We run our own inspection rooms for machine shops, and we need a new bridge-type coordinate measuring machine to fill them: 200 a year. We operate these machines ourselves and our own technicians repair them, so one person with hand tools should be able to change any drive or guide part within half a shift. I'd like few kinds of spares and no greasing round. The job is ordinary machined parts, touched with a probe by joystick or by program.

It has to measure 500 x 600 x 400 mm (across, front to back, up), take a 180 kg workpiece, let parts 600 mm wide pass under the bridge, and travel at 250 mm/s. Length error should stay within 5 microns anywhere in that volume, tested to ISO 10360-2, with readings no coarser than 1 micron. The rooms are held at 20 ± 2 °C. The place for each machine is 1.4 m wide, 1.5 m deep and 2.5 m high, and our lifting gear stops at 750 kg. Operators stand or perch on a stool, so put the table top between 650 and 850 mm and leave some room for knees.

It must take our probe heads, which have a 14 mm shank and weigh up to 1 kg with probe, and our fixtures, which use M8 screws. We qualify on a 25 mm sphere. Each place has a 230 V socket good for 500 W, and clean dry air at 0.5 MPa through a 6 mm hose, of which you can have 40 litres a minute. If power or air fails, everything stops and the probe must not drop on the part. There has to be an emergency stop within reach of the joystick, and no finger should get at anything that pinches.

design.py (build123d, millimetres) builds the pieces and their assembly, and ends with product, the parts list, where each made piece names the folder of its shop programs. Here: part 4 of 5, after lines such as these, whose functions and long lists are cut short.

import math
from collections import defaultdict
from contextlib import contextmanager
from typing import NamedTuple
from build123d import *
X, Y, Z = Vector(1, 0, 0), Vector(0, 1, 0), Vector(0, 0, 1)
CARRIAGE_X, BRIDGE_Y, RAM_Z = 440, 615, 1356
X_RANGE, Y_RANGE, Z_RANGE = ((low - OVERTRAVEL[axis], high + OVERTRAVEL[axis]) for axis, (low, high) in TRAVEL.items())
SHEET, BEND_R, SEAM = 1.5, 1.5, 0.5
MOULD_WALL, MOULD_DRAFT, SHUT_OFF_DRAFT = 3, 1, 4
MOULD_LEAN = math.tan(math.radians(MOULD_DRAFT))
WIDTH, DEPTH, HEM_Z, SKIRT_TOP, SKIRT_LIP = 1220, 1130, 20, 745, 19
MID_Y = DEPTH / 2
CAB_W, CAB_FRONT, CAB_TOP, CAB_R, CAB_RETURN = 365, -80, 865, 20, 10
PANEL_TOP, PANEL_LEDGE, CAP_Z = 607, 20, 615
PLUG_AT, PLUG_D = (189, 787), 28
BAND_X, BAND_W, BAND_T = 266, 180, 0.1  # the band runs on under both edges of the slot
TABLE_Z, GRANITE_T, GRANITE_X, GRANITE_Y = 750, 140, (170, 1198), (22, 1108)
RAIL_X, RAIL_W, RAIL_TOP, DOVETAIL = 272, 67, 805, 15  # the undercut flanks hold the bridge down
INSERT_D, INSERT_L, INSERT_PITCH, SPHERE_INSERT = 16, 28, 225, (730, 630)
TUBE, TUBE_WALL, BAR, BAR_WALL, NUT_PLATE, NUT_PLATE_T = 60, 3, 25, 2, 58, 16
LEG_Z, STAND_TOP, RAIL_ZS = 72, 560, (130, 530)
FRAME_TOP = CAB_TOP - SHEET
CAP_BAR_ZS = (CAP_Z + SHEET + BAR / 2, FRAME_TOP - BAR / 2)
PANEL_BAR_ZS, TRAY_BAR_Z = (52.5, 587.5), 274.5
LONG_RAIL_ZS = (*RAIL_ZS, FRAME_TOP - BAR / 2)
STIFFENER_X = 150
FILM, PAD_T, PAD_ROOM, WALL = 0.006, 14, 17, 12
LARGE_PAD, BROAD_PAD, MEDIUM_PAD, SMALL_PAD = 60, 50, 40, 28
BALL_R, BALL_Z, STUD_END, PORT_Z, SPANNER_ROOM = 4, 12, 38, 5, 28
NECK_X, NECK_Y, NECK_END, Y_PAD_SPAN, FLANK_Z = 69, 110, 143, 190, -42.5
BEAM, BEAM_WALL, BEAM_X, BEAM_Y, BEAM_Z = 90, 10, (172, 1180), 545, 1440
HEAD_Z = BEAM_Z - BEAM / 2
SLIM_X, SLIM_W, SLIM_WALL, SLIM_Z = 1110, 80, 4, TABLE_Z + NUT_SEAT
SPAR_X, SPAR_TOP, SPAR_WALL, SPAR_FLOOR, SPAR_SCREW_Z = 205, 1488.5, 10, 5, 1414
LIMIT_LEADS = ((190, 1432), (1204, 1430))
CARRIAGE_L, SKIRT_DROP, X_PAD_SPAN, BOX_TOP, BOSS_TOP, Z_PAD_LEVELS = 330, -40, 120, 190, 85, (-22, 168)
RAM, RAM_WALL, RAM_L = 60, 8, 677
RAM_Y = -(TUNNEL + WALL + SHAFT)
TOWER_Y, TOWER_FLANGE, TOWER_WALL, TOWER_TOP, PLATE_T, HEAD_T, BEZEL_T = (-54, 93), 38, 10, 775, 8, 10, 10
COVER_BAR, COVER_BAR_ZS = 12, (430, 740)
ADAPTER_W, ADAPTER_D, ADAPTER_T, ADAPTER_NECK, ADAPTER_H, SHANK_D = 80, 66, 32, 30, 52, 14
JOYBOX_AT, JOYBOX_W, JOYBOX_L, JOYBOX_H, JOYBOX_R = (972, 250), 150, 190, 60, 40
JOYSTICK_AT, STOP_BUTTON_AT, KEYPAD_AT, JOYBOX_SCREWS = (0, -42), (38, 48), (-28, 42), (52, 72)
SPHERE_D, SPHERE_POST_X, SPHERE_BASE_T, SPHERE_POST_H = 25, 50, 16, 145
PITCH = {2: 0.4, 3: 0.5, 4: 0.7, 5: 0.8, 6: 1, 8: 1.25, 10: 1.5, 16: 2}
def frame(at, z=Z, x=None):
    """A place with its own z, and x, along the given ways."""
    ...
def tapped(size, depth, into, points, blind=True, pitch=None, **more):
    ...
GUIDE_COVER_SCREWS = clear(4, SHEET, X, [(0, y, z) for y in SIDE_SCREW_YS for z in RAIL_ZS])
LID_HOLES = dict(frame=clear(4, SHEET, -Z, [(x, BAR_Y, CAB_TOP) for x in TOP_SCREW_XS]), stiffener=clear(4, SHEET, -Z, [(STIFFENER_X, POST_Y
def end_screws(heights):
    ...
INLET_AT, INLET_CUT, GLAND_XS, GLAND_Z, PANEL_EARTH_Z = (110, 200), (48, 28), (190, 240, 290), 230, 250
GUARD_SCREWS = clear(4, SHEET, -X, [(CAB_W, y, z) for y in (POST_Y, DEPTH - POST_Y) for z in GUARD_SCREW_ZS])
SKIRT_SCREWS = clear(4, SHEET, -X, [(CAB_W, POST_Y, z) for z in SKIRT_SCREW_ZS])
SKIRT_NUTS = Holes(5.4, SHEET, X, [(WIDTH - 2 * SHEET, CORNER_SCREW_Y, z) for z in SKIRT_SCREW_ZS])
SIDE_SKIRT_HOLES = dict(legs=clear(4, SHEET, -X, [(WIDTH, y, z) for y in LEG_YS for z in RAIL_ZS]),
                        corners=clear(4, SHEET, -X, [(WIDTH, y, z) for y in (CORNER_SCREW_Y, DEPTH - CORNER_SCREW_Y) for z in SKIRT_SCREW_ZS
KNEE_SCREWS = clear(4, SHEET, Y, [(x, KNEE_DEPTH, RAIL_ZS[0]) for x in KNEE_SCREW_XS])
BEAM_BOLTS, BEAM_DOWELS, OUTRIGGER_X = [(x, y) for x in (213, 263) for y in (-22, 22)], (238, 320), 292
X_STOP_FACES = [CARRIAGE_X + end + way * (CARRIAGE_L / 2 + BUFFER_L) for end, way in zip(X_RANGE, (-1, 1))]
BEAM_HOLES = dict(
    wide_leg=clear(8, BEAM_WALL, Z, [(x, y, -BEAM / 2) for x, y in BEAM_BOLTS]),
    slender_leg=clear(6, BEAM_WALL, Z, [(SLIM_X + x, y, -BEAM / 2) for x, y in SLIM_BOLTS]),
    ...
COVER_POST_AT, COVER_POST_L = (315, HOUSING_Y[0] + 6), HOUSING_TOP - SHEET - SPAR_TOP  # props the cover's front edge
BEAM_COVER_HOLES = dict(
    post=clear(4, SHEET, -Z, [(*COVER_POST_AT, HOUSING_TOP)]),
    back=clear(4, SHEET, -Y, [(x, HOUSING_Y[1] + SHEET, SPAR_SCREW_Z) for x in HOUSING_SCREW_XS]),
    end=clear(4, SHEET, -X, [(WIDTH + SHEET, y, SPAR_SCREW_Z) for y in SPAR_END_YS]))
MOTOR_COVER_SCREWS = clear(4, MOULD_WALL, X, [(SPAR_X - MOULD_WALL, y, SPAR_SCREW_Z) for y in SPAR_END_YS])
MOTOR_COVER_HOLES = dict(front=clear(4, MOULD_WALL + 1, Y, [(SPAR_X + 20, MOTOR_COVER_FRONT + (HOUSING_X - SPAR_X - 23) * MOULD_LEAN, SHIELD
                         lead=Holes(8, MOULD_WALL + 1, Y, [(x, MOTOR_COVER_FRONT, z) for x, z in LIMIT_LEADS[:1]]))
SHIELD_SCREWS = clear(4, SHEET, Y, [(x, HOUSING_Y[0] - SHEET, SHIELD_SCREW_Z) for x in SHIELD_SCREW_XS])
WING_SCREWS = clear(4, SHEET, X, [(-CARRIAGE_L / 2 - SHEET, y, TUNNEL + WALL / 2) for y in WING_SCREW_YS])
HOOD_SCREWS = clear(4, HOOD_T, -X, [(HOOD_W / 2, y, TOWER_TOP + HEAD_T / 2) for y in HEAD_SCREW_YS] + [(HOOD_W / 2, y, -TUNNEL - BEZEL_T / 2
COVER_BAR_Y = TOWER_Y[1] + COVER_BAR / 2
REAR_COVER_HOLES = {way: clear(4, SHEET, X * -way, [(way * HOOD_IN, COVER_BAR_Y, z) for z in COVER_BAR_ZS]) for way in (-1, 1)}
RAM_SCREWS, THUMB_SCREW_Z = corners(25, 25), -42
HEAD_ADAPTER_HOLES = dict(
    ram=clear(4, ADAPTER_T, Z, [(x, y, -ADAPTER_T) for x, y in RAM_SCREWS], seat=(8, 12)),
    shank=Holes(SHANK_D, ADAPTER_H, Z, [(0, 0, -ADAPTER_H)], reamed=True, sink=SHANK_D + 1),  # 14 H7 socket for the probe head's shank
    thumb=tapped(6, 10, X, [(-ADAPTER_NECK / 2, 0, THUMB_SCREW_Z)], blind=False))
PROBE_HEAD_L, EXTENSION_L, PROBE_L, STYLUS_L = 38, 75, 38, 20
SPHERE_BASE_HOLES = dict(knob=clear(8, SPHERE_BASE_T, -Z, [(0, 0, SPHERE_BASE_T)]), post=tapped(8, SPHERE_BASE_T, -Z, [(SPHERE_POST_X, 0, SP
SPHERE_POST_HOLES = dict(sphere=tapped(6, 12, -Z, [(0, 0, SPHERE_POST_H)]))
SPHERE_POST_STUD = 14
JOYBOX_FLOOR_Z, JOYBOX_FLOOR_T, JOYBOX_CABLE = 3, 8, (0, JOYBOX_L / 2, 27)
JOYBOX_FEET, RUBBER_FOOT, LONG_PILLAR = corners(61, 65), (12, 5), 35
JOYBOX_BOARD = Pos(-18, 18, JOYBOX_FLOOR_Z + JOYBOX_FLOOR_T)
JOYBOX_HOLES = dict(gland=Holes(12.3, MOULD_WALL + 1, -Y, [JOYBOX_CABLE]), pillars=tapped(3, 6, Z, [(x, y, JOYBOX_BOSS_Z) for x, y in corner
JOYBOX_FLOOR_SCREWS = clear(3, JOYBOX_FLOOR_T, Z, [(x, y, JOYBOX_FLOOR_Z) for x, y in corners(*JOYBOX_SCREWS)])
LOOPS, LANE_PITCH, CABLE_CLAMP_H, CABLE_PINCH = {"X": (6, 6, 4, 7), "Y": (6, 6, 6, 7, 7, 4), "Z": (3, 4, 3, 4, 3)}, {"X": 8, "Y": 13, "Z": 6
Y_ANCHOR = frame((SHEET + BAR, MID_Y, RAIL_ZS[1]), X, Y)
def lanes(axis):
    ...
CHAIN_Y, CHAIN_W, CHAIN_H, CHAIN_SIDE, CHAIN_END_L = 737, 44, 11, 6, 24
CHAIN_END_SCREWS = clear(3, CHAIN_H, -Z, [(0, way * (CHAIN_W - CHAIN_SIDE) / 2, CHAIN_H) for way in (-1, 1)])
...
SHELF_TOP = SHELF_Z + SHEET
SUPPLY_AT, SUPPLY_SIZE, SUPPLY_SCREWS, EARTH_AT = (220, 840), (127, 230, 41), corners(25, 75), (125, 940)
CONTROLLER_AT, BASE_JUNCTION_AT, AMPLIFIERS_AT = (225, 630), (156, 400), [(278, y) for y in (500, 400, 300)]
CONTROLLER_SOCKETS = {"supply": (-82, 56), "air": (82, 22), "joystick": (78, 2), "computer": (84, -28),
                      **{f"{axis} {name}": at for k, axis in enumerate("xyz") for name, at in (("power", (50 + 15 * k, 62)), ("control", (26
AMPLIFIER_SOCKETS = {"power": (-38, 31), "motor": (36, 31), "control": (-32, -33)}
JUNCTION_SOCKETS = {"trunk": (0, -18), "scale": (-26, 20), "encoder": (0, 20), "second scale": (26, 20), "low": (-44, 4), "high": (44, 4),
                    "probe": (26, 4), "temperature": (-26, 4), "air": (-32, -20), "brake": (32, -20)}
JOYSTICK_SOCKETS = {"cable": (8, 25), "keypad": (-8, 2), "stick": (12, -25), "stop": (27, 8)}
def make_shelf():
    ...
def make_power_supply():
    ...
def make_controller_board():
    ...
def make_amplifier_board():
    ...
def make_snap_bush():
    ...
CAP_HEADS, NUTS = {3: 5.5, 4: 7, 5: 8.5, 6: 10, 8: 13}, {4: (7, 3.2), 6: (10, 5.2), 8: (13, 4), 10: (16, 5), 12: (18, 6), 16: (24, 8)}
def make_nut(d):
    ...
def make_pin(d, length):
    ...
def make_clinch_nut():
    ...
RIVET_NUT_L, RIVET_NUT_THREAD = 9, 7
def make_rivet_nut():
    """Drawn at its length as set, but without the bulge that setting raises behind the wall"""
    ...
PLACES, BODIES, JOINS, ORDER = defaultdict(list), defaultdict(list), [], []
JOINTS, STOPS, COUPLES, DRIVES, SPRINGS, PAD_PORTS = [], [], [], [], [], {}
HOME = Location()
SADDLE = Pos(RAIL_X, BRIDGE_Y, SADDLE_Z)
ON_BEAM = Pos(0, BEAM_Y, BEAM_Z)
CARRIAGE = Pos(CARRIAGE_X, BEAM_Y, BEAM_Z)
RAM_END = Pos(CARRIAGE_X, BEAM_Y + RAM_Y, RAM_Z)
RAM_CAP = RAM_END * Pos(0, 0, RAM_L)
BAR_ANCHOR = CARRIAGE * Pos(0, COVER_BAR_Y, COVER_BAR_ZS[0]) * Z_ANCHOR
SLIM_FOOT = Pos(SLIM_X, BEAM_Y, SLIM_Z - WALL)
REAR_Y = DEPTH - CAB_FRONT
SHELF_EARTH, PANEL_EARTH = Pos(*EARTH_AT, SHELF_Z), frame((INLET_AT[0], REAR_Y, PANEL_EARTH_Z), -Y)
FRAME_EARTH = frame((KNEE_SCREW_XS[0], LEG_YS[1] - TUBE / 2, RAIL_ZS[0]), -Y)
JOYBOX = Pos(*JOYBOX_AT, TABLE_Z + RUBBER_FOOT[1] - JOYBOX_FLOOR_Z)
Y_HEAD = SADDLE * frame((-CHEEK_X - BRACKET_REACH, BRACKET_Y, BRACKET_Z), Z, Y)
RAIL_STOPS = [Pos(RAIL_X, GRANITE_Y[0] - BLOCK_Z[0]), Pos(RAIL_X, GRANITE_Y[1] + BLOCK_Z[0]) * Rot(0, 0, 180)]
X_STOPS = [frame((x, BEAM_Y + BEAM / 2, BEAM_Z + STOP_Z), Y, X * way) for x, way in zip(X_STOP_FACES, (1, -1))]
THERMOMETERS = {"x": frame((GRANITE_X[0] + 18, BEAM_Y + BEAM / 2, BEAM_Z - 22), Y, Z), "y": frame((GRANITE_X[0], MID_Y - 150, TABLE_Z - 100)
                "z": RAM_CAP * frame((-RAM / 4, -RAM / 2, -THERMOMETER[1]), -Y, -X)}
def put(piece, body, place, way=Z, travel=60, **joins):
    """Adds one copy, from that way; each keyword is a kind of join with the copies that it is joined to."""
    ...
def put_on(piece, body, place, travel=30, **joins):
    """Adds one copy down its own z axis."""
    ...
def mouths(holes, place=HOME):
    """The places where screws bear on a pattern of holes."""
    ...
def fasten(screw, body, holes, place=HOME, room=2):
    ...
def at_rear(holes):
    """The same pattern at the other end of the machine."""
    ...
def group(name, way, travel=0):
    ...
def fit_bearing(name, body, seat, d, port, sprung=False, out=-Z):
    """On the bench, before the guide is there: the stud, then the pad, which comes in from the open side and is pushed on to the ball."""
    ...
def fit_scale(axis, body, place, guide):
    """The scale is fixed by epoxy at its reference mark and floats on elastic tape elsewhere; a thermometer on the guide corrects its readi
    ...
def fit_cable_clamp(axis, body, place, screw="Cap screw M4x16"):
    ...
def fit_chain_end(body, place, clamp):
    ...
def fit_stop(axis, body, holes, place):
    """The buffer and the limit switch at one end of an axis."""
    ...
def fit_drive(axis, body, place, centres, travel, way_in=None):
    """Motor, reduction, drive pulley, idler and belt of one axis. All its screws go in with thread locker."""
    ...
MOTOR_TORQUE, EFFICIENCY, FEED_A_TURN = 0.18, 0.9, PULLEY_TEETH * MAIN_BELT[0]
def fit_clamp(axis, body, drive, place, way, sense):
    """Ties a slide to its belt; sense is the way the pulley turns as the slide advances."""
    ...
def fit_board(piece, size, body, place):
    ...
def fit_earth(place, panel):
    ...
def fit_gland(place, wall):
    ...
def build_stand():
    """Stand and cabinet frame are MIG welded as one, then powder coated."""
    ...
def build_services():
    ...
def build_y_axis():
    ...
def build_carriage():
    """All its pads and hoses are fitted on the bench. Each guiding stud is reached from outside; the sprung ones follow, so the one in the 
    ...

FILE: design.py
def build_x_axis():
    with group("beam", Z, 100):
        beam = put("Beam", "bridge", ON_BEAM)
        fit_scale("x", "bridge", CARRIAGE * X_HEAD * Pos(sum(X_RANGE) / 2, 0, -PAD_ROOM), beam)
        put("Slender leg", "bridge", Pos(SLIM_X, BEAM_Y, SLIM_Z), -Z)
        inside = lambda holes: holes._replace(into=-Z, points=[(x, y, z + BEAM_WALL) for x, y, z in holes.points])
        fasten("Cap screw M6x25", "bridge", inside(BEAM_HOLES["slender_leg"]), ON_BEAM)
        with group("leg foot", -Z, 40):
            put("Leg foot", "bridge", SLIM_FOOT)
            fit_bearing("outrigger", "bridge", mouths(LEG_FOOT_HOLES["stud"], SLIM_FOOT)[0], BROAD_PAD, Y)
        fasten("Cap screw M6x20", "bridge", LEG_FOOT_HOLES["screws"], SLIM_FOOT)
    fasten("Cap screw M8x25", "bridge", inside(BEAM_HOLES["wide_leg"]), ON_BEAM)
    left_end = frame((BEAM_X[0], BEAM_Y, BEAM_Z), -X)
    put_on("Beam cap", "bridge", left_end)
    fasten("Button screw M4x8", "bridge", BEAM_CAP_HOLES["screws"], left_end)
    with group("carriage", Z, 200):
        carriage = build_carriage()
    with group("keeper", -Z, 60):
        put("Keeper", "carriage", CARRIAGE)
        put("Read head", "carriage", CARRIAGE * X_HEAD)
        fasten("Cap screw M3x16", "carriage", KEEPER_HOLES["head"], CARRIAGE)
        fit_bearing("x under", "carriage", mouths(KEEPER_HOLES["stud"], CARRIAGE)[0], MEDIUM_PAD, X, sprung=True, out=Y)
    fasten("Cap screw M5x20", "carriage", KEEPER_HOLES["screws"], CARRIAGE)
    for end, place, travel in zip(("left", "right"), X_STOPS, X_RANGE):
        with group(f"x {end} stop", Y, 80):
            put("Stop block", "bridge", place)
            STOPS.append({"joint": "x", "at": travel, "between": [carriage, fit_stop("x", "bridge", STOP_BLOCK_HOLES, place)]})
    fasten("Cap screw M6x45", "bridge", STOP_BLOCK_HOLES["bolts"], X_STOPS[1])
    put("Spar spacer", "bridge", X_STOPS[0], Y)
    put("Spar", "bridge", HOME, Y, 200)
    fasten("Countersunk screw M6x75", "bridge", SPAR_HOLES["beam"], Pos(0, -0.08))
    link = put("Spar link", "bridge", HOME, X)
    put_on("Grommet", "bridge", frame(SPAR_LINK_HOLES["lead"].points[0], X), 10, snap=[link])
    for screws in ("beam", "spar"):
        fasten("Button screw M4x8", "bridge", SPAR_LINK_HOLES[screws])
    put_on("Cover post", "bridge", Pos(*COVER_POST_AT, SPAR_TOP))
    put("Slot shield", "bridge", HOME, Z, 120)
    fasten("Button screw M4x8", "bridge", SHIELD_SCREWS)
    fit_board("Junction board", JUNCTION_SIZE, "bridge", BRIDGE_JUNCTION)
    fit_chain_end("bridge", FIXED_CHAIN_END, X_ANCHOR)
    return fit_drive("x", "bridge", X_DRIVE, X_CENTRES, 60, [(0, 0, 150)])


def build_z_axis(x_drive):
    with group("ram", Z, 300):
        fit_scale("z", "ram", CARRIAGE * Z_HEAD * Pos(-sum(Z_RANGE) / 2, 0, -PAD_ROOM), put("Ram", "ram", RAM_END))
    with group("z read head", X, 60):
        put("Head carrier", "carriage", CARRIAGE * Z_HEAD)
        put("Read head", "carriage", CARRIAGE * Z_HEAD, -X)
        fasten("Cap screw M3x16", "carriage", HEAD_CARRIER_HOLES["head"], CARRIAGE * Z_HEAD)
    fasten("Cap screw M3x16", "carriage", HEAD_CARRIER_HOLES["carriage"], CARRIAGE * Z_HEAD)
    with group("tower", [(0, 0, 10), (0, 5, 0), (0, 0, 600)]):
        put("Tower", "carriage", CARRIAGE)
        put("Tower foot", "carriage", CARRIAGE, -Z)
        fasten("Cap screw M5x20", "carriage", TOWER_FOOT_HOLES["tower"], CARRIAGE)
        fit_board("Junction board", JUNCTION_SIZE, "carriage", CARRIAGE * TOWER_JUNCTION)
        put_on("Brake valve", "carriage", CARRIAGE * BRAKE_VALVE)
        fasten("Cap screw M3x20", "carriage", VALVE_SCREWS, CARRIAGE * BRAKE_VALVE)
    fasten("Cap screw M6x20", "carriage", TOWER_FOOT_HOLES["carriage"], CARRIAGE)
    fit_clamp("x", "carriage", x_drive, CARRIAGE * Pos(0, X_ARM_Y, BOSS_TOP), -Z, 1)
    fasten("Cap screw M4x16", "carriage", TOWER_FOOT_HOLES["clamp"], CARRIAGE)
    fit_chain_end("carriage", CARRIAGE * MOVING_CHAIN_END, CARRIAGE * TONGUE_ANCHOR)
    z_drive = fit_drive("z", "carriage", CARRIAGE * Z_DRIVE, Z_CENTRES, 200)
    with group("balance", Z, 520):
        cap = put("Ram cap", "ram", RAM_CAP)
        put("Balance tube", "ram", RAM_CAP * Pos(0, 0, CYLINDER_SEAT - CYLINDER_L), -Z, glue=[cap])
        put_on("Barb", "ram", mouths(RAM_CAP_HOLES["port"], RAM_CAP)[0])
        STOPS.append({"joint": "z", "at": Z_RANGE[0], "between": [fit_stop("z", "ram", RAM_CAP_HOLES, RAM_CAP), "Carriage-1"]})
        put("Rod bush", "ram", RAM_CAP * Pos(0, 0, CAP_T), press=[cap])
        put("Rod lock", "ram", RAM_CAP * Pos(0, 0, CAP_T))
        put_on("Barb", "ram", mouths(ROD_LOCK_PORT, RAM_CAP * Pos(0, 0, CAP_T))[0])
        fasten("Cap screw M4x30", "ram", ROD_LOCK_SCREWS, RAM_CAP * Pos(0, 0, CAP_T))
        with group("piston", -Z, 720):
            rod = put("Balance rod", "carriage", CARRIAGE * Pos(0, RAM_Y, ROD_Z))
            put("Piston", "carriage", CARRIAGE * Pos(0, RAM_Y, PISTON_Z), -Z, glue=[rod])  # screwed on with thread locker
    fasten("Cap screw M4x30", "ram", RAM_CAP_HOLES["ram"], RAM_CAP)
    put("Belt strap", "ram", RAM_CAP, -X)
    fasten("Cap screw M4x12", "ram", BELT_STRAP_HOLES["cap"], RAM_CAP)
    fit_clamp("z", "ram", z_drive, RAM_CAP * frame((0, TAIL_Y + STRAP_BAR_T, Z_CLAMP_Z), -Y, Z), Y, 1)
    fasten("Cap screw M4x12", "ram", BELT_STRAP_HOLES["clamp"], RAM_CAP)
    with group("z upper stop", -X, 120):
        put("Stop block", "carriage", CARRIAGE * Z_STOP)
        STOPS.append({"joint": "z", "at": Z_RANGE[1], "between": [cap, fit_stop("z", "carriage", STOP_BLOCK_HOLES, CARRIAGE * Z_STOP)]})
    fasten("Cap screw M6x45", "carriage", STOP_BLOCK_HOLES["bolts"], CARRIAGE * Z_STOP)
    put("Nut M6", "carriage", CARRIAGE * Pos(0, RAM_Y, TOWER_TOP - JOINT_L - NUTS[6][1]))
    put("Floating joint", "carriage", CARRIAGE * Pos(0, RAM_Y, TOWER_TOP))
    put("Tower head", "carriage", CARRIAGE)
    fasten("Cap screw M5x20", "carriage", TOWER_HEAD_HOLES["tower"], CARRIAGE)
    put("Nut M6", "carriage", CARRIAGE * Pos(0, RAM_Y, TOWER_TOP + HEAD_T))
    for z in COVER_BAR_ZS:
        put("Cover bar", "carriage", CARRIAGE * Pos(0, COVER_BAR_Y, z), Y)
        fasten("Cap screw M4x20", "carriage", COVER_BAR_HOLES["tower"], CARRIAGE * Pos(0, COVER_BAR_Y, z))
    fit_cable_clamp("Z", "carriage", BAR_ANCHOR)
    fit_cable_clamp("Z", "ram", RAM_CAP * CAP_ANCHOR)
    put("Bezel", "carriage", CARRIAGE, -Z)
    fasten("Cap screw M4x16", "carriage", BEZEL_HOLES["carriage"], CARRIAGE)
    put("Head adapter", "ram", RAM_END, -Z)
    fasten("Cap screw M4x30", "ram", HEAD_ADAPTER_HOLES["ram"], RAM_END)


def on_other_side(holes):
    return holes._replace(into=-holes.into, points=[(-x, y, z) for x, y, z in holes.points])


def build_covers():
    panel_screws = lambda holes, body="base", place=HOME: fasten("Button screw M4x10" if body == "base" else "Button screw M4x8", body, holes, place)
    put("Guide guard", "base", HOME, X)
    panel_screws(GUARD_SCREWS)
    put("Knee panel", "base", HOME, -Y, 200)
    panel_screws(KNEE_SCREWS)
    for piece, way, nuts, screws in (("Front skirt", -Y, SKIRT_NUTS, SKIRT_SCREWS), ("Rear skirt", Y, at_rear(SKIRT_NUTS), at_rear(SKIRT_SCREWS))):
        with group(piece.lower(), way, 120):
            panel = put(piece, "base", HOME)
            for spot in mouths(nuts):
                put_on("Clinch nut", "base", spot, press=[panel])
        panel_screws(screws)
    put("Side skirt", "base", HOME, X)
    panel_screws(SIDE_SKIRT_HOLES["legs"])
    fasten("Button screw M4x8", "base", SIDE_SKIRT_HOLES["corners"])
    with group("guide cover", [(-60, 0, 0), (0, 0, BAR + 5), (-400, 0, 0)]):
        place = Pos(STIFFENER_X, 0, LONG_RAIL_ZS[2])
        stiffener = put("Cover stiffener", "base", place, -Z, weld=[put("Guide cover", "base", HOME)])
        for seat in mouths(COVER_STIFFENER[-1]["lids"], place):
            put_on("Rivet nut", "base", seat, RIVET_NUT_L + 2, crimp=[stiffener])
    panel_screws(GUIDE_COVER_SCREWS)
    for place, mirror_holes in ((HOME, lambda holes: holes), (Pos(0, DEPTH, FRAME_TOP + CAB_TOP) * Rot(180, 0, 0), at_rear)):
        put("End lid", "base", place)
        for screws in LID_HOLES.values():
            panel_screws(mirror_holes(screws))
    put("Front panel", "base", HOME, -Y)
    panel_screws(end_screws(PANEL_BAR_ZS))
    with group("rear panel", Y, 80):
        panel = put("Rear panel", "base", HOME)
        put_on("Mains inlet", "base", frame((INLET_AT[0], REAR_Y, INLET_AT[1]), Y), 40, snap=[panel])
        fit_earth(PANEL_EARTH, panel)
        for x in GLAND_XS:
            fit_gland(frame((x, REAR_Y, GLAND_Z), Y), SHEET)
    panel_screws(at_rear(end_screws(PANEL_BAR_ZS)))
    for place, way in ((HOME, -Y), (Pos(0, DEPTH, CAP_Z + CAB_TOP) * Rot(180, 0, 0), Y)):
        cap = put("End cap", "base", place, way)
        panel_screws(end_screws(CAP_BAR_ZS), place=place)
        put_on("Blanking plug", "base", place * frame((PLUG_AT[0], CAB_FRONT, PLUG_AT[1]), -Y), snap=[cap])
    with group("motor cover", -X, 200):
        put("Motor cover wall", "bridge", HOME, X, glue=[put("Motor cover", "bridge", HOME)])
    fasten("Cap screw M4x12", "bridge", MOTOR_COVER_SCREWS)
    fasten("Button screw M4x10", "bridge", MOTOR_COVER_HOLES["front"])
    put("Beam cover", "bridge", HOME, [(0, 0, 45), (0, 200, 0)])
    for screws in BEAM_COVER_HOLES.values():
        panel_screws(screws, "bridge")
    for piece, screws in (("Left wing", WING_SCREWS), ("Right wing", on_other_side(WING_SCREWS))):
        put(piece, "carriage", CARRIAGE, Z, 200)
        panel_screws(screws, "carriage", CARRIAGE)
    put("Rear cover", "carriage", CARRIAGE, Y, 160)
    for screws in REAR_COVER_HOLES.values():
        panel_screws(screws, "carriage", CARRIAGE)
    with group("hood", -Y, 300):
        shells = [put("Left hood shell", "carriage", CARRIAGE), put("Right hood shell", "carriage", CARRIAGE, X)]
        put("Seam strap", "carriage", CARRIAGE, -Y, glue=shells)
        put("Roof strap", "carriage", CARRIAGE, -Z, glue=shells)
    for screws in (HOOD_SCREWS, on_other_side(HOOD_SCREWS)):
        fasten("Button screw M4x10", "carriage", screws, CARRIAGE)


def build_probing():
    z = -ADAPTER_H
    for piece, length in (("Probe head", PROBE_HEAD_L), ("Probe extension", EXTENSION_L), ("Probe", PROBE_L), ("Stylus", STYLUS_L)):
        put(piece, "ram", RAM_END * Pos(0, 0, z), -Z)
        z -= length
    put_on("Thumb screw", "ram", RAM_END * frame((0.01 - SHANK_D / 2, 0, THUMB_SCREW_Z), -X), 50)
    stand = Pos(*SPHERE_INSERT, TABLE_Z)
    put("Sphere base", "base", stand)
    put("Clamp knob", "base", stand * Pos(0, 0, SPHERE_BASE_T))
    put("Sphere post", "base", stand * Pos(SPHERE_POST_X, 0, SPHERE_BASE_T))
    put("Reference sphere", "base", stand * Pos(SPHERE_POST_X, 0, SPHERE_BASE_T + SPHERE_POST_H))
    with group("joystick box", Z, 100):
        case = put("Joystick case", "base", JOYBOX)
        for piece, at in (("Joystick", JOYSTICK_AT), ("Stop button", STOP_BUTTON_AT)):
            put(piece, "base", JOYBOX * Pos(*at, JOYBOX_H))
            put_on("Ring nut", "base", JOYBOX * frame((*at, JOYBOX_H - MOULD_WALL), -Z), 70)
        put("Keypad", "base", JOYBOX * Pos(*KEYPAD_AT, JOYBOX_H), glue=[case])
        fit_gland(JOYBOX * frame(Vector(JOYBOX_CABLE) - Y * JOYBOX_CABLE[2] * MOULD_LEAN, Y + Z * MOULD_LEAN), MOULD_WALL)
        for spot in mouths(JOYBOX_HOLES["pillars"], JOYBOX):
            put_on("Long pillar", "base", spot, 60)
        with group("joystick floor", -Z, 60):
            floor = put("Joystick floor", "base", JOYBOX)
            fit_board("Joystick board", JOYSTICK_SIZE, "base", JOYBOX * JOYBOX_BOARD)
        fasten("Cap screw M3x12", "base", JOYBOX_FLOOR_SCREWS, JOYBOX)
        for x, y in JOYBOX_FEET:
            put("Rubber foot", "base", JOYBOX * Pos(x, y, JOYBOX_FLOOR_Z), -Z, 20, glue=[floor], rests=["Granite-1"])
    return (RAM_END * Pos(0, 0, z)).position


build_stand()
build_services()
build_y_axis()
build_z_axis(build_x_axis())
build_covers()
TIP = build_probing()

# ---------------------------------------------------------------- cables and hoses
# Mains, 100-240 V 6 A: fused and switched inlet to the power supply; earth to studs of its own on rear panel and shelf, and to a screw in the frame.
# 24 V 21 A: power supply to the controller board, by 2 x 2.5 mm2 and an XT60 plug.
# 24 V logic rail, fuse 2 A: limit switches, stop circuit, the amplifiers' gate drivers, 5 V 1 A (read heads, encoders, joystick) and 3.3 V (processor).
# 24 V drive rail, fuse 20 A: through two 30 A relays in series, with precharge, to three amplifier boards of 3 A rated, limited to 6 A;
#   each feeds its motor through a fuse and a cable of 2 x 0.75 mm2.
# Stop circuit: the stop button (joystick cable) and the pressure switches at the start (air set cable) and the end (tower trunk) of the air line
#   lie in series with a self-holding relay, which only the start key resets. When it drops, both relays open, the amplifiers short their motors,
#   and the brake valve vents the rod lock; the pads keep their air. The processor reads each link and both sides of the second relay.
# Three signal trunks run from the controller to the junction boards. Base: Y motor encoder, Y limits, the granite's thermometer.
#   Bridge: Y read head, X motor encoder, X limits, the beam's thermometer.
#   Tower: X and Z read heads, Z motor encoder, Z limits, the ram's thermometer, probe, pressure switch, brake valve 24 V 1 W.
# The joystick board joins stick, keypad and stop button to the joystick cable.
# Each lead ends in a crimped plug or a ring lug; these are not drawn
# Air, 0.4 MPa, 12 l/min: air set, saddle manifold, X manifold, Z manifold, brake valve, rod lock. Air, 0.28 MPa, 12 l/min: balance regulator to the ram cap.

CABLES = []
TWO_PINS = (-1.25, 1.25)  # JST XH
POWER, SIGNAL, AIR, EARTH = "black rubber", "#55585c plastic", "#3f7fd0 plastic", "#7fb030 plastic"


def on(body, place, *points):
    return [(body, (place * Pos(*p)).position) for p in points]


def cable(d, finish, *runs):
    """Lays a cable along corner points, each rounded to three and a half diameters unless it brings a radius."""
    points = [p for run in runs for p in run]
    ways = [(b[1] - a[1]).normalized() for a, b in zip(points, points[1:])]
    through = [[*points[0], ways[0]]]
    for before, (body, at, *radius), after, come, go in zip(points, points[1:], points[2:], ways, ways[1:]):
        reach = max([3.5 * d, *radius]) * max(math.tan(math.radians(come.get_angle(go)) / 2), 0.3)
        reach = min(reach, *((at - other[1]).length * (0.95 if other in (points[0], points[-1]) else 0.49) for other in (before, after)))
        through += [[body, at - come * reach, come], [body, at + go * reach, go]]
    CABLES.append({"d": d, "finish": finish, "through": through + [[*points[-1], ways[-1]]]})


def plug(body, board, socket, rise=34, pin=0):
    """The end of a cable: over a board's socket, or one pin of it, then down into it."""
    return on(body, board * Pos(pin, 0), (*socket, PILLAR_H + rise), (*socket, PILLAR_H + BOARD_T + 1))


def back(*runs):
    return [p for run in runs for p in run][::-1]


def base(*points):
    return on("base", HOME, *points)


def bridge(*points):
    return on("bridge", HOME, *points)


def saddle(*points):
    return on("bridge", SADDLE, *points)


def carriage(*points):
    return on("carriage", CARRIAGE, *points)


def ram_cap(*points):
    return on("ram", RAM_CAP, *points)


def pad_hose(body, manifold, end, lane, pad, *runs, straight=14):
    outlet = on(body, manifold, *[(end * (MANIFOLD_L / 2 + out), OUTLETS[lane], -7) for out in (0, straight)])
    cable(4, AIR, outlet, *runs, on(body, PAD_PORTS[pad], (0, 0, 14), (0, 0, 0)))


def lay_pad_hoses():
    y_manifold, x_manifold, z_manifold = SADDLE * Y_MANIFOLD, CARRIAGE * X_MANIFOLD, CARRIAGE * Z_MANIFOLD
    for way, y_end, x_end, level in ((-1, "front", "left", "low"), (1, "rear", "right", "high")):
        pad_hose("bridge", y_manifold, way, 2, f"y lift {y_end}")
        pad_hose("carriage", x_manifold, way, 2, f"x lift {x_end}")
        for side, y_side, x_side, outer, inner in ((-1, "left", "front", 0, 1), (1, "right", "rear", 5, 4)):
            pad_hose("bridge", y_manifold, way, 5 - outer, f"y {y_side} {y_end}", saddle((side * 41, way * 80, -8), (side * 41, way * 110, -30)))
            for lane, out, row, z in ((outer, 14, "low", -X_PAD_ROW), (inner, 24, "high", X_PAD_ROW)):
                x = way * (MANIFOLD_L / 2 + out)
                pad_hose("carriage", x_manifold, way, lane, f"x {x_side} {x_end} {row}", carriage((x, side * 53, 55), (x, side * 51, z)), straight=out)
        at = lambda x, y, z: carriage((x, RAM_Y + y, Z_MANIFOLD.position.Z + way * z))
        pad_hose("carriage", z_manifold, way, 0, f"z front right {level}", at(-39, -44, 44))
        pad_hose("carriage", z_manifold, way, 1, f"z front left {level}", at(-41, -41, 54))
        pad_hose("carriage", z_manifold, way, 2, f"z left {level}", straight=8)
        pad_hose("carriage", z_manifold, way, 4, f"z rear {level}", at(-40, 40, 50))
        pad_hose("carriage", z_manifold, way, 5, f"z right {level}", at(-39, 44, 42), at(40, 40, 18), at(37, -6, 18))
    pad_hose("carriage", x_manifold, 1, 3, "x under", carriage((66, 58, 55), (66, 58, -55), (66, 0, -51)), straight=36)
    hole_x, hole_y = SADDLE_HOLES["outrigger"].points[0][:2]
    pad_hose("bridge", y_manifold, 1, 4, "outrigger", saddle((hole_x, hole_y, 110)),
             bridge((OUTRIGGER_X, BEAM_Y, HEAD_Z - 70), (OUTRIGGER_X, BEAM_Y, BEAM_Z - 15), (SLIM_X, BEAM_Y, BEAM_Z - 15), (SLIM_X, BEAM_Y, SLIM_Z + 60)),
             on("bridge", SLIM_FOOT, (0, 24, 8), (0, 64, 8), (0, 64, PORT_Z - PAD_ROOM)))


def clamped(body, place, axis, k, *along):
    """Points on a cable's straight way through a clamp."""
    return on(body, place, *[(lanes(axis)[k], v, LOOPS[axis][k] / 2) for v in along])


def y_loop(k):
    """Over the clamp on the frame, down into a hanging loop, and up through the clamp on the bridge arm."""
    y, over = lanes("Y")[k], 90 - 8 * k
    riser = base((105, MID_Y + 130 - y, 230), (40, MID_Y + 130 - y, 230), (40, MID_Y + 130 - y, RAIL_ZS[1] + over))
    return riser + clamped("base", Y_ANCHOR, "Y", k, over, -200) + clamped("bridge", Pos(RAIL_X, BRIDGE_Y, Y_ARM_Z) * ARM_ANCHOR, "Y", k, 460, -34)


def up_the_leg(y, lane):
    return saddle((-106, y, 4), (-NECK_X, y, 41), (-NECK_X, y, 110)) + bridge((300, lane, HEAD_Z - 80))


TROUGH_Z, X_LANES, CHAIN_BEND_X = HEAD_Z + SPAR_FLOOR + 5, [CHAIN_Y + y for y in lanes("X")], 835


def in_chain(y, z):
    """From the fixed end of the X cable chain round its bend to the moving end."""
    low, high = on("bridge", FIXED_CHAIN_END, (CHAIN_END_L / 2, y, z)), on("carriage", CARRIAGE * MOVING_CHAIN_END, (CHAIN_END_L / 2, y, z))
    levels = [end[0][1].Z for end in (low, high)]
    return low + [("bridge", Vector(CHAIN_BEND_X, CHAIN_Y + y, level), (levels[1] - levels[0]) / 2) for level in levels] + high


def x_loop(k):
    """Along the trough, through the chain, on the tongue through the slot, and up into the tower."""
    y, z = lanes("X")[k], LOOPS["X"][k] / 2
    x = TONGUE_ANCHOR.position.X - y
    return (bridge((300, X_LANES[k], TROUGH_Z)) + clamped("bridge", X_ANCHOR, "X", k, 60) + in_chain(y, z)
            + carriage((x, X_LANES[k] - BEAM_Y, TOWER_Z + z), (x, 50, TOWER_Z + z), (x, 50, 150)))


def z_loop(k, above):
    """From the lower cover bar in a hanging loop to the ram cap, and on to that height over it."""
    return clamped("carriage", BAR_ANCHOR, "Z", k, -26, 110) + clamped("ram", RAM_CAP * CAP_ANCHOR, "Z", k, 36, CAP_T / 2 - above)

def lay_cables():
    controller, base_junction, tower_junction = Pos(*CONTROLLER_AT, SHELF_Z), Pos(*BASE_JUNCTION_AT, SHELF_Z), CARRIAGE * TOWER_JUNCTION
    amplifiers = {axis: Pos(*at, SHELF_Z) for axis, at in zip("zxy", AMPLIFIERS_AT)}
    at_controller = lambda socket, rise=50: plug("base", controller, CONTROLLER_SOCKETS[socket], rise)
    at_amplifier = lambda axis, socket, rise=50: plug("base", amplifiers[axis], AMPLIFIER_SOCKETS[socket], rise)
    at_base = lambda socket: plug("base", base_junction, JUNCTION_SOCKETS[socket], 60)
    at_bridge = lambda socket: plug("bridge", BRIDGE_JUNCTION, JUNCTION_SOCKETS[socket], 44)
    at_tower = lambda socket, pin=0: plug("carriage", tower_junction, JUNCTION_SOCKETS[socket], pin=pin)
    at_joystick = lambda socket, pin=0: plug("base", JOYBOX * JOYBOX_BOARD, JOYSTICK_SOCKETS[socket], 30, pin)
    terminal = lambda x: base(*[(SUPPLY_AT[0] + x, SUPPLY_AT[1] + SUPPLY_SIZE[1] / 2 - 8, SHELF_TOP + z) for z in (75, 18)])
    inlet = lambda x: base((INLET_AT[0] + x, REAR_Y - 28, INLET_AT[1]), (INLET_AT[0] + x, REAR_Y - 120, INLET_AT[1]))
    gland = lambda k: base((GLAND_XS[k], REAR_Y + 55, GLAND_Z), (GLAND_XS[k], REAR_Y - 70, GLAND_Z))
    earth, panel_earth = (on("base", stud, (0, 0, 50), (0, 0, 12)) for stud in (SHELF_EARTH, PANEL_EARTH))
    switch = lambda axis, body, holes, place, out: on(body, mouths(holes["switch"], place)[0], (0, 0, SWITCH_TAILS[axis]), (0, 0, -out))
    thermometer = lambda axis, body, out: on(body, THERMOMETERS[axis], *[(THERMOMETER[0] / 2 + x, 0, 2) for x in (0, out)])
    (air_x, air_z), air_y, (regulator_x, regulator_z) = AIR_SET_AT, TRAY_BACK - AIR_REACH, REGULATOR_AT

    # Supply
    cable(7, POWER, inlet(10), terminal(-40))
    cable(3, EARTH, inlet(-12), panel_earth)
    cable(3, EARTH, back(panel_earth), earth)
    cable(3, EARTH, back(earth), terminal(-25))
    cable(3, EARTH, back(earth), on("base", FRAME_EARTH, (-60, 80, 35), (0, 0, 35), (0, 0, 3.2)))
    cable(7, POWER, back(terminal(20)), at_controller("supply"))
    for k, axis in enumerate("xyz"):
        cable(5, POWER, back(at_controller(f"{axis} power", 62 + 7 * k)), at_amplifier(axis, "power", 62 + 7 * k))
        cable(4, SIGNAL, back(at_controller(f"{axis} control", 38)), at_amplifier(axis, "control", 38))

    # Motors and signal trunks
    cable(6, POWER, back(at_amplifier("y", "motor")), base((105, 215, 260)), on("base", Y_DRIVE, *[(MOTOR_AT[0] + out, MOTOR_AT[1], 65) for out in (65, MOTOR_D / 2)]))
    cable(6, POWER, back(at_amplifier("x", "motor", 90)), y_loop(0), up_the_leg(lanes("Y")[0], 718), on("bridge", X_DRIVE, *[(MOTOR_AT[0] + out, MOTOR_AT[1], 65) for out in (60, MOTOR_D / 2)]))
    cable(6, POWER, back(at_amplifier("z", "motor", 90)), y_loop(1), up_the_leg(lanes("Y")[1], X_LANES[0]), x_loop(0),
          on("carriage", CARRIAGE * Z_DRIVE, *[(MOTOR_AT[0] - out, MOTOR_AT[1], 72) for out in (32, MOTOR_D / 2)]))
    cable(7, SIGNAL, back(at_controller("y trunk", 60)), at_base("trunk"))
    cable(7, SIGNAL, back(at_controller("x trunk", 70)), y_loop(3), up_the_leg(lanes("Y")[3], 711), bridge((300, 711, 1444)), at_bridge("trunk"))
    cable(7, SIGNAL, back(at_controller("z trunk", 80)), y_loop(4), up_the_leg(lanes("Y")[4], X_LANES[3]), x_loop(3), carriage((-26, 36, 200), (-26, 36, 400)), at_tower("trunk"))
    for _, y, _ in CHAIN_END_SCREWS.points:  # the chain's links, as its two side bands
        cable(CHAIN_SIDE, "black plastic", in_chain(y, CHAIN_H / 2))

    # Encoders, read heads, limit switches, thermometers and probe
    encoder = lambda body, drive: on(body, drive, *[(MOTOR_AT[0] + out, MOTOR_AT[1], MOTOR_Z + MOTOR_L - 9) for out in (MOTOR_D / 2 - 2, 55)])
    cable(4, SIGNAL, encoder("base", Y_DRIVE), base((60, 205, 240)), at_base("encoder"))
    cable(4, SIGNAL, encoder("bridge", X_DRIVE), at_bridge("encoder"))
    cable(4, SIGNAL, encoder("carriage", CARRIAGE * Z_DRIVE), at_tower("encoder"))
    head = lambda body, place, way, out: on(body, place, *[(way * (READ_HEAD_L / 2 + x), 0, -7) for x in (0, out)])
    cable(4, SIGNAL, head("bridge", Y_HEAD, 1, 18), saddle((-106, 98, -55)), up_the_leg(54, 711)[:3], bridge((284, 711, HEAD_Z - 80), (284, 711, 1460)), at_bridge("scale"))
    cable(4, SIGNAL, head("carriage", CARRIAGE * X_HEAD, -1, 52), carriage((-70, 85, -55), (-70, 85, 150), (-20, 48, 205), (-20, 55, 380)), at_tower("second scale"))
    cable(4, SIGNAL, head("carriage", CARRIAGE * Z_HEAD, 1, 190), carriage((40, 24, 370)), at_tower("scale"))
    for place, way, socket in zip(RAIL_STOPS, (-1, 1), ("low", "high")):
        cable(3, SIGNAL, switch("y", "base", RAIL_STOP_HOLES, place, 38), base((140, MID_Y + way * 599, RAIL_STOP_Z)),
              base(*[(45, MID_Y + way * y, z) for y, z in ((577, RAIL_STOP_Z), (505, 600), (365, 600), (365, 220))]), at_base(socket))
    (left_x, left_z), (right_x, right_z) = LIMIT_LEADS
    into_trough = lambda z: bridge((left_x, 632, z), (left_x, 672, z), (left_x + 8, 700, TROUGH_Z + 2), (270, 700, TROUGH_Z), (385, 690, TROUGH_Z))
    cable(3, SIGNAL, switch("x", "bridge", STOP_BLOCK_HOLES, X_STOPS[0], X_STOP_FACES[0] - left_x), into_trough(left_z + 1.5), at_bridge("low"))
    cable(3, SIGNAL, switch("x", "bridge", STOP_BLOCK_HOLES, X_STOPS[1], right_x - X_STOP_FACES[1]),
          bridge((right_x, 636, right_z), (right_x, 688, right_z), (right_x - 50, 688, TROUGH_Z), (540, 688, TROUGH_Z)), at_bridge("high"))
    cable(3, SIGNAL, switch("z", "carriage", STOP_BLOCK_HOLES, CARRIAGE * Z_STOP, 88), carriage((18, 80, 763)), at_tower("high"))
    cable(3, SIGNAL, back(at_tower("low")), carriage((-10, 64, COVER_BAR_ZS[0] + 26)), z_loop(0, 48), back(switch("z", "ram", RAM_CAP_HOLES, RAM_CAP, 48)))
    cable(3, SIGNAL, thermometer("x", "bridge", 12), into_trough(left_z - 1.5), at_bridge("temperature"))
    cable(3, SIGNAL, thermometer("y", "base", 30), at_base("temperature"))
    cable(3, SIGNAL, back(at_tower("temperature")), z_loop(4, 56), ram_cap((-46, 60, 56), (-46, -32, 56)), back(thermometer("z", "ram", 23)))
    lead = RAM_CAP_HOLES["probe_lead"].points[0][:2]
    cable(3, SIGNAL, back(at_tower("probe")), z_loop(2, 64), ram_cap((*lead, 64), (*lead, 90 - RAM_L), (0, 0, 40 - RAM_L), (0, 0, 40 - ADAPTER_H - RAM_L)))

    # Joystick box, computer and air set
    box_exit = on("base", JOYBOX, (0, 68, JOYBOX_CABLE[2]), (0, 140, JOYBOX_CABLE[2]), (50, 210, 1.2))
    over_table = base(*[(JOYBOX_AT[0] + 50, y, z) for y, z in ((DEPTH + 22, TABLE_Z + 3.2), (DEPTH + 22, 300))], (420, REAR_Y + 55, GLAND_Z))
    cable(6, POWER, back(at_joystick("cable")), box_exit, over_table, gland(2), at_controller("joystick", 70))
    cable(3, SIGNAL, on("base", JOYBOX, (JOYSTICK_AT[0], JOYSTICK_AT[1] + 11, 41)), at_joystick("stick"))
    cable(2.5, SIGNAL, on("base", JOYBOX, *[(*KEYPAD_AT, JOYBOX_H - z) for z in (0, 12)]), at_joystick("keypad"))
    for pin, turn in zip(TWO_PINS, (-120, -90)):
        cable(1.5, SIGNAL, on("base", JOYBOX * Pos(*STOP_BUTTON_AT) * Rot(0, 0, turn), (11, 0, 38)), at_joystick("stop", pin))
    cable(6, SIGNAL, base((GLAND_XS[1] + 150, REAR_Y + 55, 3), (GLAND_XS[1], REAR_Y + 55, 3)), gland(1), at_controller("computer", 80))
    cable(5, SIGNAL, base(*[(air_x - 2 * AIR_MODULE, air_y, z) for z in (air_z + 52, 505)], (165, air_y, 505), (165, 60, 505), (160, 80, 400), (330, 560, 270)), at_controller("air", 90))
    pressure_switch = on("carriage", CARRIAGE * Z_MANIFOLD * Pos(*MANIFOLD_PORTS[0]), *[(x, 0, PRESSURE_SWITCH[2] - 5) for x in (PRESSURE_SWITCH[0] / 2, 110)])
    cable(3, SIGNAL, pressure_switch, carriage((-76, -40, 175), (-14, 30, 175), (-14, 30, 380)), at_tower("air"))
    for pin, y in zip(TWO_PINS, (-4, 4)):
        coil = on("carriage", CARRIAGE * BRAKE_VALVE, *[(VALVE_SIZE[0] / 2 + x, y, 9) for x in (0, 25 + y)])
        cable(1.5, SIGNAL, coil, carriage((12, 102, 380 + y)), at_tower("brake", pin))

    # Air trunks
    cable(6, AIR, base((GLAND_XS[0] - 150, REAR_Y + 55, 3), (GLAND_XS[0], REAR_Y + 55, 3)), gland(0), base((318, 900, air_z), (318, air_y, air_z), (air_x + 94.7, air_y, air_z)))
    cable(4, AIR, base((air_x, air_y - 20, air_z), (air_x, air_y - 38, air_z), (271, air_y - 38, 400), (271, air_y, regulator_z), (regulator_x - 17, air_y, regulator_z)))
    trunk = lambda body, manifold, k, out: on(body, manifold, (*MANIFOLD_PORTS[k], out), (*MANIFOLD_PORTS[k], 0))
    cable(6, AIR, base((air_x - 101, air_y, air_z), (76, air_y, air_z), (76, 55, air_z), (115, 100, air_z), (130, 480, 330)), y_loop(2),
          saddle((-106, lanes("Y")[2], 4), (-90, lanes("Y")[2], 34)), trunk("bridge", SADDLE * Y_MANIFOLD, 0, 34))
    cable(6, AIR, back(trunk("bridge", SADDLE * Y_MANIFOLD, 1, 34)), up_the_leg(-7, X_LANES[1])[1:], x_loop(1), trunk("carriage", CARRIAGE * X_MANIFOLD, 1, 62))
    cable(6, AIR, back(trunk("carriage", CARRIAGE * X_MANIFOLD, 0, 62)), carriage((-78, -45, 130), (-79, RAM_Y + 10, 130)), trunk("carriage", CARRIAGE * Z_MANIFOLD, 1, 32))
    over_bar = lambda k: carriage(*[(Z_ANCHOR.position.X - lanes("Z")[k], 122, COVER_BAR_ZS[0] + z) for z in (-120, 26)])
    cable(4, AIR, base((regulator_x, air_y + 17, regulator_z), (regulator_x, 200, regulator_z), (140, 520, 330)), y_loop(5), up_the_leg(lanes("Y")[5], X_LANES[2]), x_loop(2),
          carriage((-58, 118, 180)), over_bar(1), z_loop(1, 40), ram_cap((-58, 66, 40), (-58, 0, CAP_PORT_Z), (-RAM / 2 - BARB_L, 0, CAP_PORT_Z)))
    lock_z = CAP_T + LOCK_H / 2
    valve = lambda k, out: on("carriage", CARRIAGE * BRAKE_VALVE, *[(VALVE_PORTS[k], -VALVE_SIZE[1] / 2 - y, VALVE_SIZE[2] / 2) for y in (out, 0)])
    cable(4, AIR, on("carriage", CARRIAGE * Z_MANIFOLD, *[(MANIFOLD_L / 2 + out, OUTLETS[3], -7) for out in (0, 24)]),
          carriage((-41, RAM_Y + 26, 150), (-41, RAM_Y + 26, 202), (-74, RAM_Y + 40, 202), (-74, 30, 170), (-74, 104, 322)), valve(0, 40))
    cable(4, AIR, back(valve(1, 40)), carriage((-52, 122, 338)), over_bar(3)[1:], z_loop(3, 48), ram_cap((-68, 80, 48), (-66, 0, lock_z), (-12 - BARB_L, 0, lock_z)))


lay_pad_hoses()
lay_cables()

# ---------------------------------------------------------------- pieces

CREAM, GREY, DARK, NAVY = "#cfcfbe paint", "#b4b6a8 paint", "#3a3c3a paint", "#232c40 plastic"
BAR_ALLOY, PROFILE_ALLOY, SHEET_ALLOY, CAST_ALLOY = "aluminium 6061-T6", "aluminium 6063-T6", "aluminium 5052-H32", "aluminium A356"


def female(*patterns):
    return [{"male": False, "d": h.d, "pitch": h.pitch, "from": p, "to": tuple(Vector(p) + h.into * h.depth)} for h in patterns if h.pitch for p in h.points]


def male(d, z0, z1, pitch=None):
    return [{"male": True, "d": d, "pitch": pitch or PITCH[d], "from": (0, 0, z0), "to": (0, 0, z1)}]


def made(material, finish, *names):
    return {name: {"folder": name.lower().replace(" ", "_"), "material": material, "finish": finish} for name in names}


def bought(name, material, finish, grams, threads=()):
    return {"bought": name, "material": material, "finish": finish, "grams": grams, "threads": list(threads)}


def in_face(size, depth, into, spots):
    return female(tapped(size, depth, into, [(x, y, 0) for x, y in spots]))


SERVO = "DC servo motor 24 V 60 W, 0.18 N m, 3000 rpm, with encoder"
PIECES = {
    **made("mild steel S235", DARK, "Stand leg", "Cross rail", "Bearer", "Long rail", "Cabinet post", "Cabinet bar", "Cabinet tie", "Nut plate"),
    **made("steel C45", "blackened steel", "Jack", "Sphere post", "Sphere base"),
    **made("rubber NR", "black rubber", "Jack pad"),
    **made("acetal (POM)", "black plastic", "X cable clamp", "Y cable clamp", "Z cable clamp"),
    **made("steel DC01", CREAM, "Guide cover", "End cap", "End lid", "Front panel", "Rear panel", "Guide guard"),
    **made("mild steel S235", CREAM, "Cover stiffener"),
    **made("steel DC01", GREY, "Front skirt", "Rear skirt", "Side skirt", "Knee panel"),
    **made("steel DC01", DARK, "Air tray"),
    **made("galvanised steel DX51D", "zinc steel", "Shelf", "Roller bracket"),
    **made("mild steel S235", "zinc steel", "Joystick floor"),
    **made(SHEET_ALLOY, CREAM, "Beam cover", "Beam cap", "Spar link", "Left wing", "Right wing"),
    **made(SHEET_ALLOY, GREY, "Rear cover"),
    **made(SHEET_ALLOY, "#1c2230 paint", "Slot shield"),
    **made(CAST_ALLOY, CREAM, "Wide leg"),
    **made(CAST_ALLOY, "aluminium", "Saddle", "Carriage"),
    **made(PROFILE_ALLOY, CREAM, "Slender leg"),
    **made(PROFILE_ALLOY, "aluminium", "Spar", "Tower", "Head bracket"),
    **made(BAR_ALLOY, "#74786e anodised aluminium", "Beam", "Ram"),
    **made(BAR_ALLOY, "black anodised aluminium", "Large pad", "Broad pad", "Medium pad", "Small pad", "Head adapter", "Keeper", "Bezel"),
    **made(BAR_ALLOY, "aluminium", "Drive block", "Spacer", "Wheel", "Pinion", "Idler", "Idler block", "Belt clamp", "Stop block", "Rail stop", "Bridge arm", "Leg foot",
           "Tower foot", "Tower head", "Cover bar", "Ram cap", "Belt strap", "Arm spacer", "Spar spacer", "Band bar", "Head carrier"),
    **made("stainless steel 303", "stainless steel", "Ball stud", "Ball plunger", "Preload screw", "Drive shaft", "Ring spacer", "Idler stud", "Table insert"),
    **made("stainless steel 304", "stainless steel", "Balance rod"),
    **made("brass C360", "brass", "Piston"),
    **made("phosphor bronze", "bronze", "Rod bush"),
    **made("ABS", CREAM, "Left hood shell", "Right hood shell", "Motor cover", "Motor cover wall", "Joystick case"),
    **made("ABS", CREAM.replace("paint", "plastic"), "Roof strap"),
    **made("ABS", NAVY, "Seam strap"),
    **made("FR4", "green", "Controller board", "Amplifier board", "Junction board", "Joystick board"),
    "Granite": bought("granite surface plate with guide rail, lapped to grade 00, 1028 x 1086 x 140", "granite", "#303236 paint", 446000, female(*GRANITE_THREADS.values())),
    "Levelling foot": bought("levelling foot M16 with pad 80", "steel", "zinc steel", 480, male(16, *FOOT_STEM)),
    "Motor": bought(SERVO, "steel", "black paint", 480, in_face(3, 6, Z, MOTOR_SCREWS)),
    "Motor shaft": bought(SERVO, "steel", "steel", 110),
    "Reduction belt": bought("timing belt HTD 396-3M-6", "rubber", "black rubber", 7),
    **{f"{axis} belt": bought(f"timing belt HTD 5M-9, polyurethane with steel cord, welded endless, {2 * centres + FEED_A_TURN} long", "rubber", "black rubber", round(0.08 * centres))
       for axis, centres in (("X", X_CENTRES), ("Y", Y_CENTRES), ("Z", Z_CENTRES))},
    **{f"{axis} scale": bought(f"glass linear scale, 20 micron pitch, with reference mark and elastic tape, for {high - low} of travel", "glass", "gold", round((high - low + SCALE_SPARE) / 20))
       for axis, (low, high) in (("X", X_RANGE), ("Y", Y_RANGE), ("Z", Z_RANGE))},
    "Read head": bought("optical encoder read head 5 V 0.1 A, 0.5 micron, RS-422 with index", "aluminium", "black paint", 14, in_face(3, 7, -Z, READ_HEAD_SCREWS)),
    "Thermometer": bought("surface temperature sensor, NTC 10k, 0.05 K, with lead", "aluminium", "black paint", 1),
    "Limit switch": bought("photoelectric proximity sensor M8x1, 24 V NPN, background suppression set to {x} mm on X, {y} on Y and {z} on Z".format(**SWITCH_RANGES),
                           "stainless steel", "stainless steel", 12, male(8, 0, SWITCH_L, 1)),
    "Buffer": bought("rubber buffer 15 x 25, 55 Shore A, 30 N/mm, with stud M4", "rubber", "black rubber", 6, male(4, 0, -8)),
    "Orifice": bought(f"sapphire orifice {ORIFICE} in a brass carrier 2 x 2", "brass", "brass", 0.05),
    "Disc springs": bought(f"{DISCS} disc springs DIN 2093, 8 x 3.2 x 0.5, in series, {STACK_FREE} high when free", "spring steel", "blackened steel", 1),
    "Band roller": bought("spring roller of a roll-up way cover, 180 wide, pull 10 N", "aluminium", "aluminium", 170, female(*ROLLER_TAPS.values())),
    **{f"{end} dust band": {**bought(f"band of the {end.lower()} roll-up way cover, polyester film {BAND_T}, 180 wide, for 760 of draw", "PET", NAVY, 21), "flexible": True} for end in ("Front", "Rear")},
    "Chain end": bought("end link of a plastic cable chain, 32 wide inside, radius 65", "PA6", "black plastic", 6),
    "Barb": bought("barb fitting M5 for tube 4", "brass", "brass", 2, male(5, 0, -3.5)),
    "Manifold": bought("push-in air manifold, 2 x 6 and 12 x 4", "aluminium", "aluminium", 80, in_face(4, 10, -Z, MANIFOLD_SCREWS)),
    "Port plug": bought("blanking plug for push-in fittings 4", "PA6", "black plastic", 0.3),
    "Pressure switch": bought("plug-in pressure switch, stem 6, contact 24 V 50 mA, closed over 0.35 MPa", "PA6", "black plastic", 5),
    "Brake valve": bought("3/2 solenoid valve 24 V 1 W, vents when off, push-in ports 4", "PA6", "black plastic", 30),
    "Rivet nut": bought("blind rivet nut M4, countersunk, grip 1.5 to 3.5", "steel", "zinc steel", 1.2, female(tapped(4, RIVET_NUT_THREAD, Z, [(0, 0, -RIVET_NUT_L)]))),
    "Balance tube": bought("honed cylinder tube 20 x 2, bore 16 H7, Ra 0.2, cut to 480 and deburred", "stainless steel", "stainless steel", 430),
    "Floating joint": bought("floating joint M6 for a piston rod, 0.5 of offset and 5 degrees", "steel", "zinc steel", 28, male(6, 0, JOINT_STUD) + female(JOINT_SOCKET)),
    "Rod lock": bought("pneumatic rod brake for rod 6, spring applied, 180 N", "aluminium", "aluminium", 110, female(ROD_LOCK_PORT)),
    "Air set": bought("air service unit G1/4: shut-off valve, filter, mist separator, regulator with gauge, pressure switch 24 V", "aluminium", "#c8c8c4 paint", 1100),
    "Balance regulator": bought("precision air regulator G1/8, 0.01 to 0.4 MPa, with bracket", "aluminium", "#e4e4e0 paint", 160),
    "Power supply": bought("enclosed power supply 100-240 V to 24 V 500 W", "aluminium", "aluminium", 1300, in_face(4, 8, Z, SUPPLY_SCREWS)),
    "Mains inlet": bought("mains inlet IEC C14 with switch and fuse 250 V 10 A, snap-in", "PA6", "black plastic", 35),
    "Blanking plug": bought("snap-in blanking plug 28", "PA6", "black plastic", 3),
    "Snap bush": bought("snap-in grommet 28", "PA6", "black plastic", 1.5),
    "Grommet": bought("rubber grommet, bore 6, for a hole of 10 in sheet of 1.5", "rubber", "black rubber", 0.6),
    "Toothed washer": bought("toothed lock washer DIN 6798 A4.3", "steel", "zinc steel", 0.2),
    **{name: bought(f"hexagon pillar M{d}x{length:g}, male and female", "brass", "brass", length * d * d / 45, male(d, 0, -d - 2) + female(tapped(d, 2 * d, -Z, [(0, 0, length)])))
       for name, d, length in (("Pillar", 3, PILLAR_H), ("Long pillar", 3, LONG_PILLAR), ("Cover post", 4, COVER_POST_L))},
    "Probe head": bought("manual probe head with shank 14 and M8 socket", "aluminium", "black paint", 130, female(tapped(8, 8, Z, [(0, 0, -PROBE_HEAD_L)]))),
    "Probe extension": bought("probe extension bar M8, 13 x 75", "aluminium", "stainless steel", 30, male(8, 0, 6) + female(tapped(8, 8, Z, [(0, 0, -EXTENSION_L)]))),
    "Probe": bought("touch-trigger probe M8, 13.2 x 38", "stainless steel", "stainless steel", 22, male(8, 0, 6) + female(tapped(2, 4, Z, [(0, 0, -PROBE_L)]))),
    "Stylus": bought("stylus M2 x 20 with ruby ball 4", "stainless steel", "stainless steel", 1, male(2, 0, 3)),
    "Thumb screw": bought("knurled knob 22 with screw M6x25", "bakelite", "black plastic", 18, male(6, 0, 25)),
    "Clamp knob": bought("star knob 48 with screw M8x30", "bakelite", "black plastic", 55, male(8, 0, -30)),
    "Reference sphere": bought("reference sphere 25 on stem M6", "steel", "blackened steel", 75, male(6, 0, -10)),
    "Joystick": bought("three-axis Hall joystick 5 V, bush M22", "PA6", "black plastic", 90, male(22, 0, -35, 1)),
    "Stop button": bought("emergency stop button 22, break contact 24 V 3 A", "PA6", "#b02820 plastic", 35, male(22, 0, -35, 1)),
    "Ring nut": bought("panel ring nut M22x1", "PA6", "black plastic", 2, female(tapped(22, 5, Z, [(0, 0, 0)], pitch=1))),
    "Keypad": bought("self-adhesive membrane keypad, 12 keys on one common line, 13-way tail", "PET", "#dcd8a0 plastic", 12),
    **{f"{side} ring {size}": {"bought": f"BEARING {size}"} for side in ("Inner", "Outer") for size in (6000, 688)},
    **{name: {"bought": f"{standard} {name.split()[-1]}"} for name in PLACES
       for kind, standard in (("Cap screw", "ISO4762"), ("Button screw", "ISO7380"), ("Countersunk screw", "ISO10642"), ("Set screw", "ISO4026"), ("Nut M", "ISO4032"), ("Washer", "ISO7089"))
       if name.startswith(kind)},
    **{name: {"bought": standard} for name, standard in (
        ("Stud nut", "ISO4035 M10x1"), ("Switch nut", "ISO4035 M8x1"), ("Jack nut", "ISO4035 M16"), ("Gland nut", "ISO4035 M12x1.5"), ("Gland", "GLAND M12"),
        ("Clip", "DIN6799 6"), ("Pad ring", "ORING 8x1"), ("Rubber foot", "FOOT 12x5"), ("Dowel", "ISO2338 6x20"), ("Clinch nut", "CLINCH M4"), ("Standoff", "STANDOFF M3x8"), ("Earth stud", "STUD M4x12"))},
}

# Fine threads, and those by which made pieces screw into each other
for name, threads in {
    "Ball stud": male(10, STUD_THREAD_Z, STUD_END, 1), "Preload screw": male(10, PRELOAD_SCREW_Z + 1, STUD_END, 1),
    "Saddle": female(*SADDLE_HOLES.values()), "Carriage": female(*CARRIAGE_HOLES.values()),
    "Keeper": female(KEEPER_HOLES["stud"]), "Leg foot": female(LEG_FOOT_HOLES["stud"]),
    "Stop block": female(STOP_BLOCK_HOLES["switch"]), "Rail stop": female(RAIL_STOP_HOLES["switch"]), "Ram cap": female(RAM_CAP_HOLES["switch"]),
    "Jack": male(16, -JACK_HEAD - 5, -JACK_L), "Nut plate": female(NUT_PLATE_HOLES["jack"]),
    "Sphere post": male(8, -3, -SPHERE_POST_STUD) + female(SPHERE_POST_HOLES["sphere"]), "Sphere base": female(SPHERE_BASE_HOLES["post"]),
    "Balance rod": male(6, 0, ROD_THREADS[0]) + male(6, ROD_L - ROD_THREADS[1], ROD_L), "Piston": female(PISTON_HOLES["rod"]),
}.items():
    PIECES[name]["threads"] = threads

FLOWS = [{"of": "air", "bar": 4, "in": (PAD_PORTS["outrigger"] * Pos(0, 0, -1)).position, "out": (SLIM_X, BEAM_Y, TABLE_Z + 1), "bore": ORIFICE},
         {"of": "air", "bar": 2.8, "in": (RAM_CAP * Pos(1 - RAM / 2 - BARB_L, 0, CAP_PORT_Z)).position,
          "out": (RAM_CAP * Pos((ROD_D + CYLINDER_BORE) / 4, 0, 0)).position, "bore": 1.5}]

BALL = Vector(SPHERE_INSERT[0] + SPHERE_POST_X, SPHERE_INSERT[1], TABLE_Z + SPHERE_BASE_T + SPHERE_POST_H + 30) - TIP - Z * 2
TOUCH = SPHERE_D / 2 + 2.1


def near_sphere(x, z, seconds):
    return {"move": {"x": BALL.X + x, "y": BALL.Y, "z": BALL.Z + z}, "seconds": seconds}


SHOW = [near_sphere(0, 50, 1.6), near_sphere(0, TOUCH, 0.5), near_sphere(40, 35, 0.3), near_sphere(40, 0, 0.3), near_sphere(TOUCH, 0, 0.4), near_sphere(50, 0, 0.3),
        {"move": {"x": 470, "y": 60, "z": -180}, "seconds": 0.7}, {"move": {"x": 150, "y": -250, "z": -300}, "seconds": 1.9}, {"move": {"x": 0, "y": 0, "z": 0}, "seconds": 1.4}]

if __name__ == "__main__":
    def copies(name, piece):
        return [place * piece for place in PLACES[name]]

    assembly = Compound(children=[
        *copies("Stand leg", make_stand_leg()),  # Stand leg
        *copies("Nut plate", make_nut_plate()),  # Nut plate
        *copies("Cross rail", make_cross_rail()),  # Cross rail
        *copies("Bearer", make_bearer()),  # Bearer
        *copies("Long rail", make_long_rail()),  # Long rail
        *copies("Cabinet tie", make_cabinet_tie()),  # Cabinet tie
        *copies("Cabinet post", make_cabinet_post()),  # Cabinet post
        *copies("Cabinet bar", make_cabinet_bar()),  # Cabinet bar
        *copies("Levelling foot", make_levelling_foot()),  # Levelling foot
        *copies("Jack nut", make_nut(16)),  # Jack nut
        *copies("Rivet nut", make_rivet_nut()),  # Rivet nut
        *copies("Jack", make_jack()),  # Jack
        *copies("Jack pad", make_jack_pad()),  # Jack pad
        *copies("Shelf", make_shelf()),  # Shelf
        *copies("Standoff", ring(3, 4.2, PILLAR_H)),  # Standoff
        *copies("Earth stud", make_pin(4, 12)),  # Earth stud
        *copies("Toothed washer", ring(4.3, 8, 1)),  # Toothed washer
        *copies("Snap bush", make_snap_bush()),  # Snap bush
        *copies("Nut M4", make_nut(4)),  # Nut M4
        *copies("Power supply", make_power_supply()),  # Power supply
        *copies("Controller board", make_controller_board()),  # Controller board
        *copies("Amplifier board", make_amplifier_board()),  # Amplifier board
        *copies("Air tray", make_air_tray()),  # Air tray
        *copies("Clinch nut", make_clinch_nut()),  # Clinch nut
        *copies("Air set", make_air_set()),  # Air set
        *copies("Balance regulator", make_balance_regulator()),  # Balance regulator
        *copies("Granite", make_granite()),  # Granite
        *copies("Table insert", make_table_insert()),  # Table insert
